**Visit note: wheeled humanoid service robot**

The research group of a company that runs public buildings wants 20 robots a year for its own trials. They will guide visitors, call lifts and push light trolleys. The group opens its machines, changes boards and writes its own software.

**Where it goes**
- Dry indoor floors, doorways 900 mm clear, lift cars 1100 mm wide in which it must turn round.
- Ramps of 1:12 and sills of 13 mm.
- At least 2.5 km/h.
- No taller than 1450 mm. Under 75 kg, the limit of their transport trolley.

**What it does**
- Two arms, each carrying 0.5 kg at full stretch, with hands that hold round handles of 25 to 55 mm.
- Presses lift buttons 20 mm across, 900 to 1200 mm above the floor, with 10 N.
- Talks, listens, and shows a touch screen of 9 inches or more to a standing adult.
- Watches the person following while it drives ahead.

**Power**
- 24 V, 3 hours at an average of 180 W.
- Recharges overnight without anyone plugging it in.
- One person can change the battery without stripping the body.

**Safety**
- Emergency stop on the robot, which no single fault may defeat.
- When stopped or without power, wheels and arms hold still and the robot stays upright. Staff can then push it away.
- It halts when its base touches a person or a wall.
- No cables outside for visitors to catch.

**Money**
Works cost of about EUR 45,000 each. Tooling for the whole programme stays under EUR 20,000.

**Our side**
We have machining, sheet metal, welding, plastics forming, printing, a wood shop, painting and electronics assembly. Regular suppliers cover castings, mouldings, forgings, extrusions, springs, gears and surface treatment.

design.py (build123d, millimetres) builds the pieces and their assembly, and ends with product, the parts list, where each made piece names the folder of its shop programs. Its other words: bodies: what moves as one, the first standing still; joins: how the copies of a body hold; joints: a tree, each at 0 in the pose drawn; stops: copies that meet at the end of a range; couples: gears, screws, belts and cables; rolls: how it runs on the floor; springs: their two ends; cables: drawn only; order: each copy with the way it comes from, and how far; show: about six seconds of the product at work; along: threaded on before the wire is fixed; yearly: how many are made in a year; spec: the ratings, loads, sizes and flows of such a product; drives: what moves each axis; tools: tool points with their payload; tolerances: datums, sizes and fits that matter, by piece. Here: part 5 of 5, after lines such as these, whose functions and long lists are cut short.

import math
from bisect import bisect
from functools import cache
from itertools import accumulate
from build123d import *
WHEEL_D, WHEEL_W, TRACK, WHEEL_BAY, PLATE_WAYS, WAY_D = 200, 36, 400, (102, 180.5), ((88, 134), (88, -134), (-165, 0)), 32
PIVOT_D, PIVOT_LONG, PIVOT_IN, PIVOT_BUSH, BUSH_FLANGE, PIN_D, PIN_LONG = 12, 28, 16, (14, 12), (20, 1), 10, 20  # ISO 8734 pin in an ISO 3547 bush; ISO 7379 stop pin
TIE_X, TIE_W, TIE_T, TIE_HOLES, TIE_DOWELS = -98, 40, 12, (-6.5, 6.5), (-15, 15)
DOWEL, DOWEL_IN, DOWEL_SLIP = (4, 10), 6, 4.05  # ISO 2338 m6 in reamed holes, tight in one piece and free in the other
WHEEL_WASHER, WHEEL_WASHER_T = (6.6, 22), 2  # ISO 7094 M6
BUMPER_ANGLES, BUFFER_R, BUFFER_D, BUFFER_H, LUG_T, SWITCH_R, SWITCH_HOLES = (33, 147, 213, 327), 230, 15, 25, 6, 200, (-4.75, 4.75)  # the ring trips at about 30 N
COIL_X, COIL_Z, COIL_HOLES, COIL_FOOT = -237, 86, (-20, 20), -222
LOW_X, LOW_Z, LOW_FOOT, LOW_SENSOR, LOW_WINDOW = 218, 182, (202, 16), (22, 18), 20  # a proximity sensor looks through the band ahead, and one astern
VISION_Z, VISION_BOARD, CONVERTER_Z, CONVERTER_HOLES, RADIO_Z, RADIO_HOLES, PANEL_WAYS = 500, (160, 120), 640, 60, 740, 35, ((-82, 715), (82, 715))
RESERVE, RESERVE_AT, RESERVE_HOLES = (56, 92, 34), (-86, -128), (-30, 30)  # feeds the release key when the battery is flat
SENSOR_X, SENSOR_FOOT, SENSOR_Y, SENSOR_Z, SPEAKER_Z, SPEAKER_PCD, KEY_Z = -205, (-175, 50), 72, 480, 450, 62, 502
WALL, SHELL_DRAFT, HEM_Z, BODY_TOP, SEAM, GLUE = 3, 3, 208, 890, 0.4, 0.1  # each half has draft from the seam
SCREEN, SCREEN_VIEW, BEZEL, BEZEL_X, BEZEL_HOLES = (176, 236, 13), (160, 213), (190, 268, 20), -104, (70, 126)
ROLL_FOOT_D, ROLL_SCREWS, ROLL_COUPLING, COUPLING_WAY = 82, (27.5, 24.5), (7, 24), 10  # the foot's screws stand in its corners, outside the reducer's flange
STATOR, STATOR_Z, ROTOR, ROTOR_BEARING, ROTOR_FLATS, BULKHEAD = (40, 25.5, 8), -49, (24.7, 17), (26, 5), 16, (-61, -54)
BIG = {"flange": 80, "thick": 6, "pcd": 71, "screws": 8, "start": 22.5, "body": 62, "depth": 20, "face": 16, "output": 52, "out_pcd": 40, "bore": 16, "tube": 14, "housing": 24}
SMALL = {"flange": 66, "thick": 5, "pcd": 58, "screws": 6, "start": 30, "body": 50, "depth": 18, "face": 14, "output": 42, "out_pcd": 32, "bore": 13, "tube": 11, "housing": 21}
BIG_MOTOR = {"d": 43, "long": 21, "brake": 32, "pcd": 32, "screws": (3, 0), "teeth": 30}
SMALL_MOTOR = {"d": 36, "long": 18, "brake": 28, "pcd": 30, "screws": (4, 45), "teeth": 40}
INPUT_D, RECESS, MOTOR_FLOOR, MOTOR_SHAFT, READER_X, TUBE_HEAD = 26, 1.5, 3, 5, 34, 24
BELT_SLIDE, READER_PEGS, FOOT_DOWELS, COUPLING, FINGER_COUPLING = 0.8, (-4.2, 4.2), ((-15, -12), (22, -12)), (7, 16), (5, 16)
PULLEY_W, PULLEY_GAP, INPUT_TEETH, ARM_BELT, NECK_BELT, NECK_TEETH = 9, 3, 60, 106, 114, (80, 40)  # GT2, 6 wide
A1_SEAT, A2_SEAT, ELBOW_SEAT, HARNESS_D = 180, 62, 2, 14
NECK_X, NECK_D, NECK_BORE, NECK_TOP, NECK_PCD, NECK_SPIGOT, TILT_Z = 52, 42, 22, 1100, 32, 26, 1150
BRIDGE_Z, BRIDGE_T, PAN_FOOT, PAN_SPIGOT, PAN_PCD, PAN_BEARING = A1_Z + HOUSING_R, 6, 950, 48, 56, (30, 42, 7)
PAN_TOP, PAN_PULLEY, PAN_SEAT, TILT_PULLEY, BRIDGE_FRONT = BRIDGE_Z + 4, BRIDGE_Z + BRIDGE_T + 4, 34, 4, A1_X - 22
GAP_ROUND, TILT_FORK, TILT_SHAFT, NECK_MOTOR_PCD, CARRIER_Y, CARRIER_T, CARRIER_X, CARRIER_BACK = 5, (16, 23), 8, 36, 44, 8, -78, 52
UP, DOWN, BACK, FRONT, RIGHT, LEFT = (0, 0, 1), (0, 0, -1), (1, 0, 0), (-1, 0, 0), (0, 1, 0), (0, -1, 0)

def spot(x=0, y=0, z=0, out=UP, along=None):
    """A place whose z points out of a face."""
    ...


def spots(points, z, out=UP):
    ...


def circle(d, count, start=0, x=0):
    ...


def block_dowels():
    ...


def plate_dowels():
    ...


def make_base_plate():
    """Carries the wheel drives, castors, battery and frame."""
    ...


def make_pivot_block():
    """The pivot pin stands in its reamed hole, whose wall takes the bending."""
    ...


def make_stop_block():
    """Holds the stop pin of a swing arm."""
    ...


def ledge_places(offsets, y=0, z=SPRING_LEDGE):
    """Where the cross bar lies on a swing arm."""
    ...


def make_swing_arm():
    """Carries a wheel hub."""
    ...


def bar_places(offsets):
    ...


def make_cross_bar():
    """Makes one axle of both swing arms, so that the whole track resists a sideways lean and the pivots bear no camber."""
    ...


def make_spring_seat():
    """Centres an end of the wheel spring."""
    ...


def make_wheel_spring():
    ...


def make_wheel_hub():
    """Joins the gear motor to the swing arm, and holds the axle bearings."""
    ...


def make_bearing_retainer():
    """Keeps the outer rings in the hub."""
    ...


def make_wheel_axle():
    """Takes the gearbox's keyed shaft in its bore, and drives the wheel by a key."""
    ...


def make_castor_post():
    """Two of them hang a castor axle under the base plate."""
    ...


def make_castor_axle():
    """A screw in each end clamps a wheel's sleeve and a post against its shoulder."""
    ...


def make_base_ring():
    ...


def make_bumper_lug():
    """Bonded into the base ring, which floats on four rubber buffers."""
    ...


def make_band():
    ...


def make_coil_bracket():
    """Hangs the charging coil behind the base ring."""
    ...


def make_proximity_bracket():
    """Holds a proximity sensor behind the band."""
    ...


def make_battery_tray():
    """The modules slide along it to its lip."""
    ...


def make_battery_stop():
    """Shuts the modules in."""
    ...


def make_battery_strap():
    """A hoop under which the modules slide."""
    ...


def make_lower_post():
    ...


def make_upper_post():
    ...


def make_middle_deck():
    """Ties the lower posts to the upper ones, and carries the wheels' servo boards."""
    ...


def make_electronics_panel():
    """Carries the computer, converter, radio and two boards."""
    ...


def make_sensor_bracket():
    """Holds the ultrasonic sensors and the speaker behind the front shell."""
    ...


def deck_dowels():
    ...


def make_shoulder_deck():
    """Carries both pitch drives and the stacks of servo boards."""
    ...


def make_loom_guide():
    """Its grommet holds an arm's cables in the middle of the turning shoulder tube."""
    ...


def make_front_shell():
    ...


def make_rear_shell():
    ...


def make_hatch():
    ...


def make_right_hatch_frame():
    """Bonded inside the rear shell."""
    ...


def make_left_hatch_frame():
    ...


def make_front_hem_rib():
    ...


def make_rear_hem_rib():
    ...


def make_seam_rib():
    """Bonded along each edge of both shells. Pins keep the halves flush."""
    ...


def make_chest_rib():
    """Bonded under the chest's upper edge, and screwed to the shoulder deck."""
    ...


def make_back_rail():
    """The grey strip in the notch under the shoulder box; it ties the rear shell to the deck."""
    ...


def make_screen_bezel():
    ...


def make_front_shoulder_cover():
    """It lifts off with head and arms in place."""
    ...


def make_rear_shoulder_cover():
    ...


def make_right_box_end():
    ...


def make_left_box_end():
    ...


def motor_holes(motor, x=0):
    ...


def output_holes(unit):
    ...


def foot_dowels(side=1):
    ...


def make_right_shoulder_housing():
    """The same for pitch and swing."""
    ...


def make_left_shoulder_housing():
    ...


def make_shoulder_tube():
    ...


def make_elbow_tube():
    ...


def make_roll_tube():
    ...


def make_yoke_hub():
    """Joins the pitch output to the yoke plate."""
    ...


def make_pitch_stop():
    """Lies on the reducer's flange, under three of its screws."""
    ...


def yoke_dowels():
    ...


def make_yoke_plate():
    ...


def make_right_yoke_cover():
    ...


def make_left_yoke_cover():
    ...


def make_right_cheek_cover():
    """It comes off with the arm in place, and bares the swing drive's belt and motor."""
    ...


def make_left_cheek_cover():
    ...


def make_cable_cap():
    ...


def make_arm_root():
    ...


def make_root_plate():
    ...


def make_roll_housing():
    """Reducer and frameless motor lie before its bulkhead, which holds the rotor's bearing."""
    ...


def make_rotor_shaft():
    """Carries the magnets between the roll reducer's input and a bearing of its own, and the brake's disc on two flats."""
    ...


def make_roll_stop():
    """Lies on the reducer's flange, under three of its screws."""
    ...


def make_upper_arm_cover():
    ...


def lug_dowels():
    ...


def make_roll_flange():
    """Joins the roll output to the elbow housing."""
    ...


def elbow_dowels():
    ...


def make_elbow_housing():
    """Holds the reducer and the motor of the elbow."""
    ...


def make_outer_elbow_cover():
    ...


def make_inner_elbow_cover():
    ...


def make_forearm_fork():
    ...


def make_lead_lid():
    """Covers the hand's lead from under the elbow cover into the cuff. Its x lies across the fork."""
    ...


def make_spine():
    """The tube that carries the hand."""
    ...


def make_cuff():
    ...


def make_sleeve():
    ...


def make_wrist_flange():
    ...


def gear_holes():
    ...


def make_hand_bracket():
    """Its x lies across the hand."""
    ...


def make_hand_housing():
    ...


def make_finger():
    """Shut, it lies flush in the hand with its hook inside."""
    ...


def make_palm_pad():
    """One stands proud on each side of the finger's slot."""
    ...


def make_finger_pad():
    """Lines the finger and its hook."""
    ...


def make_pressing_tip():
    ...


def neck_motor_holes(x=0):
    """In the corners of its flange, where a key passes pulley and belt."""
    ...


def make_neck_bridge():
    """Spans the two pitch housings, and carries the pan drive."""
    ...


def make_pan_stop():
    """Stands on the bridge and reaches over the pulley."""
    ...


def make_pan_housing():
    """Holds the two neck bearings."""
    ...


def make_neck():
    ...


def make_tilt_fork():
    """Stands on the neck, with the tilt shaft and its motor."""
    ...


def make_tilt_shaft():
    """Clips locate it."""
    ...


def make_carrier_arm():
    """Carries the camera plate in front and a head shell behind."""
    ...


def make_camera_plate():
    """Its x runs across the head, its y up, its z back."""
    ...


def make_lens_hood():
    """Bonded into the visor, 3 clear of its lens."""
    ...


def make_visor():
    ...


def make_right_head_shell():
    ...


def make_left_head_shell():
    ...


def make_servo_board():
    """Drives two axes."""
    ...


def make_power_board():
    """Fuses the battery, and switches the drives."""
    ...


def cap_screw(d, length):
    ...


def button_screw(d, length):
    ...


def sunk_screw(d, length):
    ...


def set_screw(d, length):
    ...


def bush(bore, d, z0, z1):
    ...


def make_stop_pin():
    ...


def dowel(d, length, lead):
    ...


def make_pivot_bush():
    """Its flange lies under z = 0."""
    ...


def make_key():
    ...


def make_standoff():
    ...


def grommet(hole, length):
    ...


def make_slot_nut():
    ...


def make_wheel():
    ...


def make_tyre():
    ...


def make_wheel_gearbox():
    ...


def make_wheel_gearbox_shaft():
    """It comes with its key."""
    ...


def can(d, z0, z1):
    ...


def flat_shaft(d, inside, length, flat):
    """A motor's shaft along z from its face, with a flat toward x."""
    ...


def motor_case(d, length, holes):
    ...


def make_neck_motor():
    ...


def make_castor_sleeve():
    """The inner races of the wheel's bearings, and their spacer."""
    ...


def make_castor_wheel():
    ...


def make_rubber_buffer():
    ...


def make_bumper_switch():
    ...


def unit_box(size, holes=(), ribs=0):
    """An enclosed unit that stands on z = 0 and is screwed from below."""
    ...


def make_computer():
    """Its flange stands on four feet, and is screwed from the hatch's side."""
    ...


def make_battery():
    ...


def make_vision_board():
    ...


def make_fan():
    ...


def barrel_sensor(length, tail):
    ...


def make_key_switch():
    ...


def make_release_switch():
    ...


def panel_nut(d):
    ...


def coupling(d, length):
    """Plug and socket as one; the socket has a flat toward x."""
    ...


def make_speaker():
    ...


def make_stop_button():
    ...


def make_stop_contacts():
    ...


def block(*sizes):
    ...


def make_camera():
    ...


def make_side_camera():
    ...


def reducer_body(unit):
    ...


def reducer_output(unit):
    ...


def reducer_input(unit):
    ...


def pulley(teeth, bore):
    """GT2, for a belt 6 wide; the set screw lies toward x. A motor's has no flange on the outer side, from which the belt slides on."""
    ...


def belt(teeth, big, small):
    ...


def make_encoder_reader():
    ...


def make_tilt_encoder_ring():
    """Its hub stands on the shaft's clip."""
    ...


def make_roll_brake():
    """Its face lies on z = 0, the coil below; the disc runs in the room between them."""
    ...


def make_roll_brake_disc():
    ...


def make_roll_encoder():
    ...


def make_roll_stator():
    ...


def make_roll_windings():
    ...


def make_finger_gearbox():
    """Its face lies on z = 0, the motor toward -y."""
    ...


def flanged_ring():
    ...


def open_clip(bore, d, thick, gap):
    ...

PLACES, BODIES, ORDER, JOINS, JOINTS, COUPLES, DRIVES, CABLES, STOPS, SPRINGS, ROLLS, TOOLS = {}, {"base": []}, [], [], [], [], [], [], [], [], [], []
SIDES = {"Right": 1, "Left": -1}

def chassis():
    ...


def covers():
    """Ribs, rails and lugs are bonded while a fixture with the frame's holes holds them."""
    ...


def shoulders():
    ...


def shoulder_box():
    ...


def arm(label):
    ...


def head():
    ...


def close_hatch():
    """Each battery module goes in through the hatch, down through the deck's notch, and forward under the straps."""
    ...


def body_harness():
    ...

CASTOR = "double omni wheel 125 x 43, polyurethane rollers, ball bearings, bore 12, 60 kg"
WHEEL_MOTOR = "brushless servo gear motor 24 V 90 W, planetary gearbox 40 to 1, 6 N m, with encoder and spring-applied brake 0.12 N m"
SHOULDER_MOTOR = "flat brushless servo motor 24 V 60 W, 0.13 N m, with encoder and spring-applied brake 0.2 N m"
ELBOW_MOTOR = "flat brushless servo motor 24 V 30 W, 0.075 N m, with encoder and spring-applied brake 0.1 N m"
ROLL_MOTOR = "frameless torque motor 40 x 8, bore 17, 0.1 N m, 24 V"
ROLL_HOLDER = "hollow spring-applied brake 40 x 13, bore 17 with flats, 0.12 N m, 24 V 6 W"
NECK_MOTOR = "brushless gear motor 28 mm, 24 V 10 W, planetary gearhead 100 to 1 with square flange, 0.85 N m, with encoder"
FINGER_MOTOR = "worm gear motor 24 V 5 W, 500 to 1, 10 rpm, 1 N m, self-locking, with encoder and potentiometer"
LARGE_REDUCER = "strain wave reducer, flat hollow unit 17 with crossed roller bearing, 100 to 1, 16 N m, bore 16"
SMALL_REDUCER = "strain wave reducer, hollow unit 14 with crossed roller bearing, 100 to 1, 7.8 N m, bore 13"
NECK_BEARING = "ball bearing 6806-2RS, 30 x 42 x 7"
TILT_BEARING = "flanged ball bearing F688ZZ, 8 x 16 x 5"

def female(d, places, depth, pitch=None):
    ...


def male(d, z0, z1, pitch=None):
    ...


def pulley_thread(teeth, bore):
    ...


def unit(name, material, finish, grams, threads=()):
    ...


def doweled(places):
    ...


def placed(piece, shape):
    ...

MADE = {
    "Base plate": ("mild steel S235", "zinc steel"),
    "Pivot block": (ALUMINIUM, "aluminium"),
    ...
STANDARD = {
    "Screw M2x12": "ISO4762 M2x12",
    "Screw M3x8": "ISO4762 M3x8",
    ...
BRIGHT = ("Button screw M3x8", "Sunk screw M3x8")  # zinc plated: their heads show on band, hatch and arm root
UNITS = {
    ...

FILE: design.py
    "Wheel brake": unit(WHEEL_MOTOR, "steel", "zinc steel", 190),
    "Wheel encoder": unit(WHEEL_MOTOR, "plastic", "black plastic", 25),
    "Wheel gearbox shaft": unit(WHEEL_MOTOR, "steel", "steel", 40),
    "Castor sleeve": unit(CASTOR, "steel", "steel", 60),
    "Castor wheel": unit(CASTOR, "polyurethane", "dark grey plastic", 280),
    "Rubber buffer": unit("rubber buffer 15 x 25, 40 Shore A, 2.5 N/mm in shear, M4 inside both ends", "rubber", "black rubber", 10, female(4, [spot(z=BUFFER_H), spot(out=DOWN)], 7)),
    "Bumper switch": unit("subminiature microswitch 30 V 0.1 A, gold opener, operating force 0.5 N", "plastic", "black plastic", 2),
    "Charging coil": unit("inductive charging receiver, potted coil on ferrite with rectifier, 34 V 170 W", "copper and ferrite", "black plastic", 520, female(4, spots([(y, 0) for y in COIL_HOLES], 0, DOWN), 8)),
    "Battery": unit("NiMH battery module 12 V 24 Ah with thermistor, protection and handle", "cells", "dark blue plastic", 5500),
    "Reserve battery": unit("NiMH battery pack 24 V 0.8 Ah, 20 cells AAA in a case with two threads M4", "cells", "dark blue plastic", 300, female(4, spots([(0, y) for y in RESERVE_HOLES], 0, DOWN), 8)),
    "Computer": unit("embedded computer 12 V 45 W, with disk, sound and CAN", "aluminium", "dark grey paint", 1700),
    "Converter": unit("DC converter, 24 V to 12 V 8 A and 5 V 6 A, and NiMH charge regulator 5 A with its own output and two thermistor inputs", "aluminium", "black anodised aluminium", 620, female(4, spots([(-CONVERTER_HOLES, 0), (CONVERTER_HOLES, 0)], 0, DOWN), 8)),
    "Radio": unit("wireless LAN bridge 802.11b, 5 V 3 W", "plastic", "grey plastic", 130, female(4, spots([(-RADIO_HOLES, 0), (RADIO_HOLES, 0)], 0, DOWN), 8)),
    "Vision board": unit("signal processor board for stereo vision, 8 camera inputs, 5 V 10 W", "FR4", "green", 170),
    "Fan": unit("fan 60 x 25 with finger guards, 12 V 1.5 W", "plastic", "black plastic", 55),
    "Ultrasonic sensor": unit("ultrasonic sensor M18, 12 V", "brass", "nickel", 45, male(18, 0, -22, 1)),
    "Proximity sensor": unit("infrared proximity sensor M18, 12 V, fan beam, range 1 m", "plastic", "black plastic", 25, male(18, 0, -LOW_SENSOR[1], 1)),
    "Sensor nut": unit("panel nut M18 x 1", "brass", "nickel", 8, female(18, [spot(z=4)], 4, 1)),
    "Speaker": unit("speaker 50 mm, 8 ohm 3 W", "steel", "black paint", 110, female(3, spots(circle(SPEAKER_PCD, 4, 45), 6), 6)),
    "Touch screen": unit("TFT touch screen 10.5 inch, 12 V 8 W", "glass", "#14202c plastic", 850),
    "Microphone": unit("electret microphone 9.7 x 4.5", "aluminium", "aluminium", 1),
    "Aerial": unit("patch aerial 2.4 GHz", "plastic", "white plastic", 8),
    "Stop button": unit("emergency stop button 22 mm, latching", "plastic", "#c0281e plastic", 30, male(22, 0, -WALL - 10, 1)),
    "Stop contacts": unit("contact block of the emergency stop, two openers, 24 V 3 A", "plastic", "black plastic", 25, female(22, [spot(z=-WALL)], 11, 1)),
    "Release switch": unit("key switch 19 mm, three positions, spring return to off, two closers, 24 V 3 A", "zinc", "nickel", 40, male(19, 0, -15, 1)),
    "Camera": unit("CMOS board camera with M12 lens, 5 V", "plastic", "black plastic", 14),
    "Side camera": unit("CMOS strip camera, 5 V", "plastic", "black plastic", 4),
    "Large reducer": unit(LARGE_REDUCER, "alloy steel", "grey steel", 420),
    "Large reducer output": unit(LARGE_REDUCER, "bearing steel", "bright steel", 170, female(3, spots(output_holes(BIG), BIG["face"]), 9.5)),
    "Large reducer input": unit(LARGE_REDUCER, "alloy steel", "bright steel", 70),
    "Small reducer": unit(SMALL_REDUCER, "alloy steel", "grey steel", 260),
    "Small reducer output": unit(SMALL_REDUCER, "bearing steel", "bright steel", 90, female(3, spots(output_holes(SMALL), SMALL["face"]), 9.5)),
    "Small reducer input": unit(SMALL_REDUCER, "alloy steel", "bright steel", 60),
    "Shoulder motor": unit(SHOULDER_MOTOR, "steel and copper", "black paint", 150, female(3, spots(motor_holes(BIG_MOTOR), 0), 7)),
    "Shoulder brake": unit(SHOULDER_MOTOR, "steel", "zinc steel", 45),
    "Shoulder motor encoder": unit(SHOULDER_MOTOR, "plastic", "black plastic", 5),
    "Shoulder motor shaft": unit(SHOULDER_MOTOR, "steel", "steel", 4),
    "Shoulder belt": unit("timing belt GT2, 2 mm pitch, 6 wide, 212 long", "rubber", "black rubber", 2),
    "Shoulder encoder ring": unit("magnetic ring 40 for an absolute encoder, bore 14", "bonded ferrite", "dark grey plastic", 12),
    "Elbow motor": unit(ELBOW_MOTOR, "steel and copper", "black paint", 95, female(3, spots(motor_holes(SMALL_MOTOR), 0), 7)),
    "Elbow brake": unit(ELBOW_MOTOR, "steel", "zinc steel", 35),
    "Elbow motor encoder": unit(ELBOW_MOTOR, "plastic", "black plastic", 5),
    "Elbow motor shaft": unit(ELBOW_MOTOR, "steel", "steel", 4),
    "Elbow belt": unit("timing belt GT2, 2 mm pitch, 6 wide, 212 long", "rubber", "black rubber", 2),
    "Elbow encoder ring": unit("magnetic ring 40 for an absolute encoder, bore 11", "bonded ferrite", "dark grey plastic", 12),
    "Pulley 60": unit("timing pulley GT2, 60 teeth, 6 mm belt, bore 26", "aluminium", "aluminium", 14, pulley_thread(INPUT_TEETH, INPUT_D)),
    "Pulley 30": unit("timing pulley GT2, 30 teeth, 6 mm belt, one flange, bore 5", "aluminium", "aluminium", 6, pulley_thread(BIG_MOTOR["teeth"], MOTOR_SHAFT)),
    "Pulley 40": unit("timing pulley GT2, 40 teeth, 6 mm belt, one flange, bore 5", "aluminium", "aluminium", 11, pulley_thread(SMALL_MOTOR["teeth"], MOTOR_SHAFT)),
    "Pan pulley": unit("timing pulley GT2, 80 teeth, 6 mm belt, bore 34", "aluminium", "aluminium", 26, pulley_thread(NECK_TEETH[0], PAN_SEAT)),
    "Tilt pulley": unit("timing pulley GT2, 80 teeth, 6 mm belt, bore 8", "aluminium", "aluminium", 46, pulley_thread(NECK_TEETH[0], TILT_SHAFT)),
    "Neck belt": unit("timing belt GT2, 2 mm pitch, 6 wide, 228 long", "rubber", "black rubber", 2),
    "Encoder reader": unit("reader of an absolute magnetic encoder, 17 bit, 5 V", "plastic", "black plastic", 6),
    "Roll stator": unit(ROLL_MOTOR, "laminated silicon steel", "steel", 30),
    "Roll windings": unit(ROLL_MOTOR, "copper, potted", "copper", 15),
    "Roll rotor": unit(ROLL_MOTOR, "steel ring with neodymium magnets", "nickel", 22),
    "Roll brake": unit(ROLL_HOLDER, "steel and copper", "zinc steel", 70),
    "Roll brake disc": unit(ROLL_HOLDER, "steel with friction lining", "grey steel", 7),
    "Roll encoder": unit("dual magnetic encoder reader 40 mm, 5 V: Hall tracks and counts for the rotor, 17 bit absolute for the output", "plastic", "black plastic", 12),
    "Roll encoder ring": unit("magnetic ring 24 for an encoder, bore 17", "bonded ferrite", "dark grey plastic", 3),
    "Roll output ring": unit("magnetic ring 24 for an absolute encoder, bore 11", "bonded ferrite", "dark grey plastic", 4),
    "Finger motor": unit(FINGER_MOTOR, "zinc and steel", "zinc", 140, female(3, spots(gear_holes(), 0), 7)),
    "Finger motor shaft": unit(FINGER_MOTOR, "steel", "steel", 15),
    "Neck motor": unit(NECK_MOTOR, "steel and copper", "steel", 190, female(3, spots(neck_motor_holes(), 0), 6)),
    "Neck motor encoder": unit(NECK_MOTOR, "plastic", "black plastic", 8),
    "Neck motor shaft": unit(NECK_MOTOR, "steel", "steel", 5),
    "Neck bearing outer ring": unit(NECK_BEARING, "bearing steel", "steel", 15),
    "Neck bearing inner ring": unit(NECK_BEARING, "bearing steel", "steel", 11),
    "Neck circlip": unit("external circlip DIN 471 30 x 1.5", "spring steel", "blackened steel", 3),
    "Tilt bearing outer ring": unit(TILT_BEARING, "bearing steel", "steel", 3),
    "Tilt bearing inner ring": unit(TILT_BEARING, "bearing steel", "steel", 1.5),
}

if __name__ == "__main__":
    chassis()
    shoulders()
    covers()
    shoulder_box()
    arm("Right")
    arm("Left")
    head()
    close_hatch()
    body_harness()
    assembly = Compound(children=[
        *placed("Base plate", make_base_plate()),  # Base plate
        *placed("Pivot block", make_pivot_block()),  # Pivot block
        *placed("Stop block", make_stop_block()),  # Stop block
        *placed("Swing arm", make_swing_arm()),  # Swing arm
        *placed("Cross bar", make_cross_bar()),  # Cross bar
        *placed("Spring seat", make_spring_seat()),  # Spring seat
        *placed("Wheel spring", make_wheel_spring()),  # Wheel spring
        *placed("Wheel hub", make_wheel_hub()),  # Wheel hub
        *placed("Bearing retainer", make_bearing_retainer()),  # Bearing retainer
        *placed("Wheel axle", make_wheel_axle()),  # Wheel axle
        *placed("Castor post", make_castor_post()),  # Castor post
        *placed("Castor axle", make_castor_axle()),  # Castor axle
        *placed("Base ring", make_base_ring()),  # Base ring
        *placed("Bumper lug", make_bumper_lug()),  # Bumper lug
        *placed("Band", make_band()),  # Band
        *placed("Coil bracket", make_coil_bracket()),  # Coil bracket
        *placed("Proximity bracket", make_proximity_bracket()),  # Proximity bracket
        *placed("Battery tray", make_battery_tray()),  # Battery tray
        *placed("Battery strap", make_battery_strap()),  # Battery strap
        *placed("Battery stop", make_battery_stop()),  # Battery stop
        *placed("Lower post", make_lower_post()),  # Lower post
        *placed("Upper post", make_upper_post()),  # Upper post
        *placed("Middle deck", make_middle_deck()),  # Middle deck
        *placed("Electronics panel", make_electronics_panel()),  # Electronics panel
        *placed("Sensor bracket", make_sensor_bracket()),  # Sensor bracket
        *placed("Shoulder deck", make_shoulder_deck()),  # Shoulder deck
        *placed("Loom guide", make_loom_guide()),  # Loom guide
        *placed("Front shell", make_front_shell()),  # Front shell
        *placed("Rear shell", make_rear_shell()),  # Rear shell
        *placed("Hatch", make_hatch()),  # Hatch
        *placed("Right hatch frame", make_right_hatch_frame()),  # Right hatch frame
        *placed("Left hatch frame", make_left_hatch_frame()),  # Left hatch frame
        *placed("Front hem rib", make_front_hem_rib()),  # Front hem rib
        *placed("Rear hem rib", make_rear_hem_rib()),  # Rear hem rib
        *placed("Seam rib", make_seam_rib()),  # Seam rib
        *placed("Chest rib", make_chest_rib()),  # Chest rib
        *placed("Back rail", make_back_rail()),  # Back rail
        *placed("Screen bezel", make_screen_bezel()),  # Screen bezel
        *placed("Front shoulder cover", make_front_shoulder_cover()),  # Front shoulder cover
        *placed("Rear shoulder cover", make_rear_shoulder_cover()),  # Rear shoulder cover
        *placed("Pitch stop", make_pitch_stop()),  # Pitch stop
        *placed("Roll stop", make_roll_stop()),  # Roll stop
        *placed("Pan stop", make_pan_stop()),  # Pan stop
        *placed("Right box end", make_right_box_end()),  # Right box end
        *placed("Left box end", make_left_box_end()),  # Left box end
        *placed("Right shoulder housing", make_right_shoulder_housing()),  # Right shoulder housing
        *placed("Left shoulder housing", make_left_shoulder_housing()),  # Left shoulder housing
        *placed("Shoulder tube", make_shoulder_tube()),  # Shoulder tube
        *placed("Elbow tube", make_elbow_tube()),  # Elbow tube
        *placed("Roll tube", make_roll_tube()),  # Roll tube
        *placed("Yoke hub", make_yoke_hub()),  # Yoke hub
        *placed("Yoke plate", make_yoke_plate()),  # Yoke plate
        *placed("Right yoke cover", make_right_yoke_cover()),  # Right yoke cover
        *placed("Left yoke cover", make_left_yoke_cover()),  # Left yoke cover
        *placed("Right cheek cover", make_right_cheek_cover()),  # Right cheek cover
        *placed("Left cheek cover", make_left_cheek_cover()),  # Left cheek cover
        *placed("Cable cap", make_cable_cap()),  # Cable cap
        *placed("Arm root", make_arm_root()),  # Arm root
        *placed("Root plate", make_root_plate()),  # Root plate
        *placed("Roll housing", make_roll_housing()),  # Roll housing
        *placed("Rotor shaft", make_rotor_shaft()),  # Rotor shaft
        *placed("Upper arm cover", make_upper_arm_cover()),  # Upper arm cover
        *placed("Roll flange", make_roll_flange()),  # Roll flange
        *placed("Elbow housing", make_elbow_housing()),  # Elbow housing
        *placed("Outer elbow cover", make_outer_elbow_cover()),  # Outer elbow cover
        *placed("Inner elbow cover", make_inner_elbow_cover()),  # Inner elbow cover
        *placed("Forearm fork", make_forearm_fork()),  # Forearm fork
        *placed("Lead lid", make_lead_lid()),  # Lead lid
        *placed("Spine", make_spine()),  # Spine
        *placed("Cuff", make_cuff()),  # Cuff
        *placed("Sleeve", make_sleeve()),  # Sleeve
        *placed("Wrist flange", make_wrist_flange()),  # Wrist flange
        *placed("Hand bracket", make_hand_bracket()),  # Hand bracket
        *placed("Hand housing", make_hand_housing()),  # Hand housing
        *placed("Finger", make_finger()),  # Finger
        *placed("Palm pad", make_palm_pad()),  # Palm pad
        *placed("Finger pad", make_finger_pad()),  # Finger pad
        *placed("Pressing tip", make_pressing_tip()),  # Pressing tip
        *placed("Neck bridge", make_neck_bridge()),  # Neck bridge
        *placed("Pan housing", make_pan_housing()),  # Pan housing
        *placed("Neck", make_neck()),  # Neck
        *placed("Tilt fork", make_tilt_fork()),  # Tilt fork
        *placed("Tilt shaft", make_tilt_shaft()),  # Tilt shaft
        *placed("Carrier arm", make_carrier_arm()),  # Carrier arm
        *placed("Camera plate", make_camera_plate()),  # Camera plate
        *placed("Lens hood", make_lens_hood()),  # Lens hood
        *placed("Visor", make_visor()),  # Visor
        *placed("Right head shell", make_right_head_shell()),  # Right head shell
        *placed("Left head shell", make_left_head_shell()),  # Left head shell
        *placed("Servo board", make_servo_board()),  # Servo board
        *placed("Power board", make_power_board()),  # Power board
        *placed("Pivot pin", dowel(PIVOT_D + 0.015, PIVOT_LONG, 0.8)),  # Pivot pin
        *placed("Stop pin", make_stop_pin()),  # Stop pin
        *placed("Pivot bush", make_pivot_bush()),  # Pivot bush
        *placed("Key", make_key()),  # Key
        *placed("Wheel washer", bush(*WHEEL_WASHER, 0, WHEEL_WASHER_T)),  # Wheel washer
        *placed("Standoff", make_standoff()),  # Standoff
        *placed("Cable grommet", grommet(WAY_D, 6)),  # Cable grommet
        *placed("Harness grommet", grommet(HARNESS_D, 4)),  # Harness grommet
        *placed("Loom coupling", coupling(*COUPLING)),  # Loom coupling
        *placed("Roll coupling", coupling(*ROLL_COUPLING)),  # Roll coupling
        *placed("Finger coupling", coupling(*FINGER_COUPLING)),  # Finger coupling
        *placed("Key switch", make_key_switch()),  # Key switch
        *placed("Key switch nut", panel_nut(19)),  # Key switch nut
        *placed("Pan encoder ring", bush(NECK_D + 0.06, 52, 0, 3)),  # Pan encoder ring
        *placed("Tilt encoder ring", make_tilt_encoder_ring()),  # Tilt encoder ring
        *placed("Battery pad", block(25, 160, 3)),  # Battery pad
        *placed("Slot nut", make_slot_nut()),  # Slot nut
        *placed("Wheel", make_wheel()),  # Wheel
        *placed("Tyre", make_tyre()),  # Tyre
        *placed("Wheel gearbox", make_wheel_gearbox()),  # Wheel gearbox
        *placed("Wheel motor", can(57, -92, -48)),  # Wheel motor
        *placed("Wheel brake", can(46, -110, -92)),  # Wheel brake
        *placed("Wheel encoder", can(36, -118, -110)),  # Wheel encoder
        *placed("Wheel gearbox shaft", make_wheel_gearbox_shaft()),  # Wheel gearbox shaft
        *placed("Castor sleeve", make_castor_sleeve()),  # Castor sleeve
        *placed("Castor wheel", make_castor_wheel()),  # Castor wheel
        *placed("Rubber buffer", make_rubber_buffer()),  # Rubber buffer
        *placed("Bumper switch", make_bumper_switch()),  # Bumper switch
        *placed("Charging coil", unit_box((90, 64, 24), [(y, 0) for y in COIL_HOLES])),  # Charging coil
        *placed("Battery", make_battery()),  # Battery
        *placed("Reserve battery", unit_box(RESERVE, [(0, y) for y in RESERVE_HOLES])),  # Reserve battery
        *placed("Computer", make_computer()),  # Computer
        *placed("Converter", unit_box((140, 64, 36), [(-CONVERTER_HOLES, 0), (CONVERTER_HOLES, 0)], 12)),  # Converter
        *placed("Radio", unit_box((90, 60, 22), [(-RADIO_HOLES, 0), (RADIO_HOLES, 0)])),  # Radio
        *placed("Vision board", make_vision_board()),  # Vision board
        *placed("Fan", make_fan()),  # Fan
        *placed("Ultrasonic sensor", barrel_sensor(28, 22)),  # Ultrasonic sensor
        *placed("Proximity sensor", barrel_sensor(*LOW_SENSOR)),  # Proximity sensor
        *placed("Sensor nut", panel_nut(18)),  # Sensor nut
        *placed("Speaker", make_speaker()),  # Speaker
        *placed("Touch screen", block(*SCREEN)),  # Touch screen
        *placed("Microphone", bush(1, 9.7, 0, 4.5)),  # Microphone
        *placed("Aerial", block(50, 16, 6)),  # Aerial
        *placed("Stop button", make_stop_button()),  # Stop button
        *placed("Stop contacts", make_stop_contacts()),  # Stop contacts
        *placed("Release switch", make_release_switch()),  # Release switch
        *placed("Camera", make_camera()),  # Camera
        *placed("Side camera", make_side_camera()),  # Side camera
        *placed("Large reducer", reducer_body(BIG)),  # Large reducer
        *placed("Large reducer output", reducer_output(BIG)),  # Large reducer output
        *placed("Large reducer input", reducer_input(BIG)),  # Large reducer input
        *placed("Small reducer", reducer_body(SMALL)),  # Small reducer
        *placed("Small reducer output", reducer_output(SMALL)),  # Small reducer output
        *placed("Small reducer input", reducer_input(SMALL)),  # Small reducer input
        *placed("Shoulder motor", motor_case(BIG_MOTOR["d"], BIG_MOTOR["long"], motor_holes(BIG_MOTOR))),  # Shoulder motor
        *placed("Shoulder brake", can(BIG_MOTOR["brake"], -BIG_MOTOR["long"] - 9, -BIG_MOTOR["long"])),  # Shoulder brake
        *placed("Shoulder motor encoder", can(24, -BIG_MOTOR["long"] - 13, -BIG_MOTOR["long"] - 9)),  # Shoulder motor encoder
        *placed("Shoulder motor shaft", flat_shaft(MOTOR_SHAFT, 12, 15, 0.5)),  # Shoulder motor shaft
        *placed("Shoulder belt", belt(ARM_BELT, INPUT_TEETH, BIG_MOTOR["teeth"])),  # Shoulder belt
        *placed("Shoulder encoder ring", bush(BIG["tube"] + 0.06, 40, 0, 3)),  # Shoulder encoder ring
        *placed("Elbow motor", motor_case(SMALL_MOTOR["d"], SMALL_MOTOR["long"], motor_holes(SMALL_MOTOR))),  # Elbow motor
        *placed("Elbow brake", can(SMALL_MOTOR["brake"], -SMALL_MOTOR["long"] - 9, -SMALL_MOTOR["long"])),  # Elbow brake
        *placed("Elbow motor encoder", can(24, -SMALL_MOTOR["long"] - 13, -SMALL_MOTOR["long"] - 9)),  # Elbow motor encoder
        *placed("Elbow motor shaft", flat_shaft(MOTOR_SHAFT, 12, 15, 0.5)),  # Elbow motor shaft
        *placed("Elbow belt", belt(ARM_BELT, INPUT_TEETH, SMALL_MOTOR["teeth"])),  # Elbow belt
        *placed("Elbow encoder ring", bush(SMALL["tube"] + 0.06, 40, 0, 3)),  # Elbow encoder ring
        *placed("Pulley 60", pulley(INPUT_TEETH, INPUT_D)),  # Pulley 60
        *placed("Pulley 30", pulley(BIG_MOTOR["teeth"], MOTOR_SHAFT)),  # Pulley 30
        *placed("Pulley 40", pulley(SMALL_MOTOR["teeth"], MOTOR_SHAFT)),  # Pulley 40
        *placed("Pan pulley", pulley(NECK_TEETH[0], PAN_SEAT)),  # Pan pulley
        *placed("Tilt pulley", pulley(NECK_TEETH[0], TILT_SHAFT)),  # Tilt pulley
        *placed("Neck belt", belt(NECK_BELT, *NECK_TEETH)),  # Neck belt
        *placed("Encoder reader", make_encoder_reader()),  # Encoder reader
        *placed("Roll stator", make_roll_stator()),  # Roll stator
        *placed("Roll windings", make_roll_windings()),  # Roll windings
        *placed("Roll rotor", bush(ROTOR[1], ROTOR[0], 0, STATOR[2] + 2)),  # Roll rotor
        *placed("Roll brake", make_roll_brake()),  # Roll brake
        *placed("Roll brake disc", make_roll_brake_disc()),  # Roll brake disc
        *placed("Roll encoder", make_roll_encoder()),  # Roll encoder
        *placed("Roll encoder ring", bush(ROTOR[1], 24, 0, 3)),  # Roll encoder ring
        *placed("Roll output ring", bush(SMALL["tube"] + 0.04, 24, 0, 3)),  # Roll output ring
        *placed("Finger motor", make_finger_gearbox()),  # Finger motor
        *placed("Finger motor shaft", flat_shaft(8, 15, 25, 1)),  # Finger motor shaft
        *placed("Neck motor", make_neck_motor()),  # Neck motor
        *placed("Neck motor encoder", can(24, -68, -60)),  # Neck motor encoder
        *placed("Neck motor shaft", flat_shaft(MOTOR_SHAFT, 12, 20, 0.5)),  # Neck motor shaft
        *placed("Neck bearing outer ring", bush(36.3, PAN_BEARING[1], 0, PAN_BEARING[2])),  # Neck bearing outer ring
        *placed("Neck bearing inner ring", bush(PAN_BEARING[0], 35.7, 0, PAN_BEARING[2])),  # Neck bearing inner ring
        *placed("Neck circlip", open_clip(28.6, 35, 1.5, 4)),  # Neck circlip
        *placed("Tilt bearing outer ring", flanged_ring()),  # Tilt bearing outer ring
        *placed("Tilt bearing inner ring", bush(TILT_SHAFT, 10.6, -4, 1)),  # Tilt bearing inner ring
        *placed("Screw M2x12", cap_screw(2, 12)),  # Screw M2x12
        *placed("Screw M3x8", cap_screw(3, 8)),  # Screw M3x8
        *placed("Screw M3x10", cap_screw(3, 10)),  # Screw M3x10
        *placed("Screw M3x12", cap_screw(3, 12)),  # Screw M3x12
        *placed("Screw M3x16", cap_screw(3, 16)),  # Screw M3x16
        *placed("Screw M3x25", cap_screw(3, 25)),  # Screw M3x25
        *placed("Screw M3x30", cap_screw(3, 30)),  # Screw M3x30
        *placed("Screw M4x8", cap_screw(4, 8)),  # Screw M4x8
        *placed("Screw M4x12", cap_screw(4, 12)),  # Screw M4x12
        *placed("Screw M4x16", cap_screw(4, 16)),  # Screw M4x16
        *placed("Screw M4x30", cap_screw(4, 30)),  # Screw M4x30
        *placed("Screw M4x45", cap_screw(4, 45)),  # Screw M4x45
        *placed("Screw M5x8", cap_screw(5, 8)),  # Screw M5x8
        *placed("Screw M5x16", cap_screw(5, 16)),  # Screw M5x16
        *placed("Screw M5x65", cap_screw(5, 65)),  # Screw M5x65
        *placed("Screw M6x12", cap_screw(6, 12)),  # Screw M6x12
        *placed("Screw M6x16", cap_screw(6, 16)),  # Screw M6x16
        *placed("Screw M6x25", cap_screw(6, 25)),  # Screw M6x25
        *placed("Screw M8x20", cap_screw(8, 20)),  # Screw M8x20
        *placed("Button screw M3x8", button_screw(3, 8)),  # Button screw M3x8
        *placed("Sunk screw M3x8", sunk_screw(3, 8)),  # Sunk screw M3x8
        *placed("Sunk screw M3x10", sunk_screw(3, 10)),  # Sunk screw M3x10
        *placed("Set screw M3x4", set_screw(3, 4)),  # Set screw M3x4
        *placed("Set screw M3x6", set_screw(3, 6)),  # Set screw M3x6
        *placed("Dowel 4x10", dowel(*DOWEL, 0.3)),  # Dowel 4x10
        *placed("Button screw M3x12", button_screw(3, 12)),  # Button screw M3x12
        *placed("Button screw M3x16", button_screw(3, 16)),  # Button screw M3x16
        *placed("Insert M3x4", bush(3, 4, -4, 0)),  # Insert M3x4
        *placed("Insert M4x6", bush(4, 5, -6, 0)),  # Insert M4x6
        *placed("Wheel bearing outer ring", bush(21.9, 35, 0, 11)),  # Wheel bearing outer ring
        *placed("Wheel bearing inner ring", bush(15, 21.4, 0, 11)),  # Wheel bearing inner ring
        *placed("Rotor bearing outer ring", bush(22, ROTOR_BEARING[0], 0, ROTOR_BEARING[1])),  # Rotor bearing outer ring
        *placed("Rotor bearing inner ring", bush(ROTOR[1], 20, 0, ROTOR_BEARING[1])),  # Rotor bearing inner ring
        *placed("Tilt clip", open_clip(7, 14, 0.9, 5.8)),  # Tilt clip
    ])

product = {
    "name": "Wheeled humanoid service robot",
    "yearly": 20,
    "pieces": {**{name: {"folder": name.lower().replace(" ", "_"), "material": material, "finish": finish} for name, (material, finish) in MADE.items()},
               **{name: {"bought": size, **({"finish": "zinc steel"} if name in BRIGHT else {})} for name, size in STANDARD.items()}, **UNITS},
    "bodies": BODIES,
    # Screws into metal carry a polyamide locking patch (DIN 267-28), and inserts are melted in
    "joins": JOINS,
    "joints": JOINTS,
    "stops": STOPS,
    "couples": COUPLES,
    "springs": SPRINGS,
    "drives": DRIVES,
    "tools": TOOLS,

    "rolls": {"along": [-1, 0, 0], "wheels": ROLLS},
    # Rails
    #   24 V: two battery modules in series (link of 6 mm2) -> 9 mm cable (2 x 6 mm2, thin wall, 50 A) -> power board.
    #   Charging, fuse 7.5 A, key on or off: coil (34 V, 5 A) -> the converter's regulator -> its own plug on the power board. The two thermistors end the charge.
    #   24 V drives, fuse 30 A: through two relays of 30 A in series (the first precharges through 10 ohm), to bus plugs 1 to 8, each with a blade fuse of 10 A and two contacts a pole. All motors at their rating take 24 A.
    #   24 V brakes (HOLD), fuse 5 A: through two small relays in series. Without it the brakes close and the drivers are off, whatever the processors do.
    #     Each opener of the stop button (yellow cable) drops one drive relay and one brake relay: A breaks their plus, B their minus. No coil or diode joins the two channels.
    #     The board's supervisor also drops them when the computer falls silent; it closes them only on a reset from the screen, and not if an opener or a contact has stuck.
    #   24 V control, fuse 2 A, through the key's second pole; the stop button leaves it on -> relay coils 0.1 A, supervisor, and by the bus plugs all controllers and encoders, 0.6 A.
    #   24 V release (FREE), from the brake relays' rest contacts through a key switch that springs back to off. Turned left, it frees the wheels' brakes (0.5 A), with the robot on or off.
    #     Turned right, it only feeds the arms' brake outputs: with the robot on, a controller then opens the one brake that is chosen on the screen (0.25 A).
    #   24 V reserve, fuse 1 A: a pack of 0.8 Ah, topped up through a diode and a resistor while the battery charges. It joins FREE just ahead of the key, through a diode and a transistor
    #     that conducts only while the battery stands under 20 V; a second diode keeps its current out of the flat battery.
    #   24 V converter, fuse 10 A, through the key switch's first pole; the stop button leaves it on -> 12 V 8 A: computer 3.8 A (with fans and range sensors), screen 0.7 A; 5 V 6 A: vision board 2 A (with cameras), radio 0.6 A.
    #   Ground meets the frame at one screw of the power board.
    #   5 V 1 A and 3.3 V: made on each servo board from the control rail, for its controller and encoders.
    # Servo boards: two drivers of 8 A peak, two brake outputs of 0.5 A, two encoder inputs for 5 V, one input for a potentiometer.
    #   bus 8 right, 4 left, on the middle deck: one wheel each (7 A peak, brake, encoder: a motor cable and an encoder cable).
    #   bus 5 right, 3 left, top of the stack: pitch and swing (5 A peak, brake, motor encoder, absolute reader).
    #   bus 6 right, 2 left, middle: roll and elbow (3 A peak, brake, motor encoder, absolute reader).
    #   bus 7 right, 1 left, bottom: axis 1 finger (1 A peak, encoder, potentiometer); axis 2 pan on the right, tilt on the left (1.5 A peak, motor encoder, absolute reader).
    #   Swing, roll, elbow and finger have one loom each through the hollow shafts, with a coupling at the drive; the tilt cable goes up the neck.
    #   The looms are loose fine-stranded ETFE cores in a braid, which bear the twist: three phases (swing AWG 22, 1.1 across; the others AWG 24, 0.9), a brake pair (AWG 30, 0.55), nine encoder cores (AWG 32, 0.45) in a shield.
    # Bumper: four openers, a lead each to the power board, where the front pair and the rear pair lie in series. On a hit or a broken lead the supervisor halts the wheels under power, and lets them
    #   only back away; it drops the relays unless both have answered in 10 ms. The ring's stroke stops the robot from 0.1 m/s: it goes faster only while its range sensors see 0.6 m of free way.
    # Computer: CAN to the power board; screen, radio and vision board (a cable each); three microphones, four range sensors, speaker (a shielded lead each) and two fans (a pair each).
    # Vision board: eight camera cables through the neck. Radio: two aerial cables.
    "cables": CABLES,
    "order": ORDER,
    "tolerances": {"Base plate": doweled(plate_dowels()), "Pivot block": doweled(block_dowels()), "Swing arm": doweled(ledge_places(TIE_DOWELS)), "Cross bar": doweled(bar_places(TIE_DOWELS)),
                   "Shoulder deck": doweled(deck_dowels()), "Yoke plate": doweled(yoke_dowels()),
                   "Roll flange": doweled(lug_dowels()), "Elbow housing": doweled(elbow_dowels()), **{f"{label} shoulder housing": doweled(foot_dowels(side)) for label, side in SIDES.items()}},
    "show": [
        {"move": {"left pitch": -35, "left elbow": 35, "pan": -24, "roll": 300}, "seconds": 1.5},
        {"move": {"right pitch": 50, "right swing": 30, "right roll": 35, "right elbow": 85, "right finger": 70, "pan": -70, "tilt": -20}, "seconds": 1.5},
        {"move": {"right finger": 0, "right swing": 8, "right roll": 0, "left swing": 25, "left roll": -30, "left finger": 45, "tilt": 10}, "seconds": 1.5},
        {"move": {"left pitch": 0, "left swing": 0, "left roll": 0, "left elbow": 0, "left finger": 0, "right pitch": 0, "right swing": 0, "right elbow": 0, "pan": 0, "tilt": 0}, "seconds": 1.5},
    ],
    "spec": {"grams": 63000, "size": [None, None, 1300], "volts": 24, "watts": 180, "run_hours": 3},
}
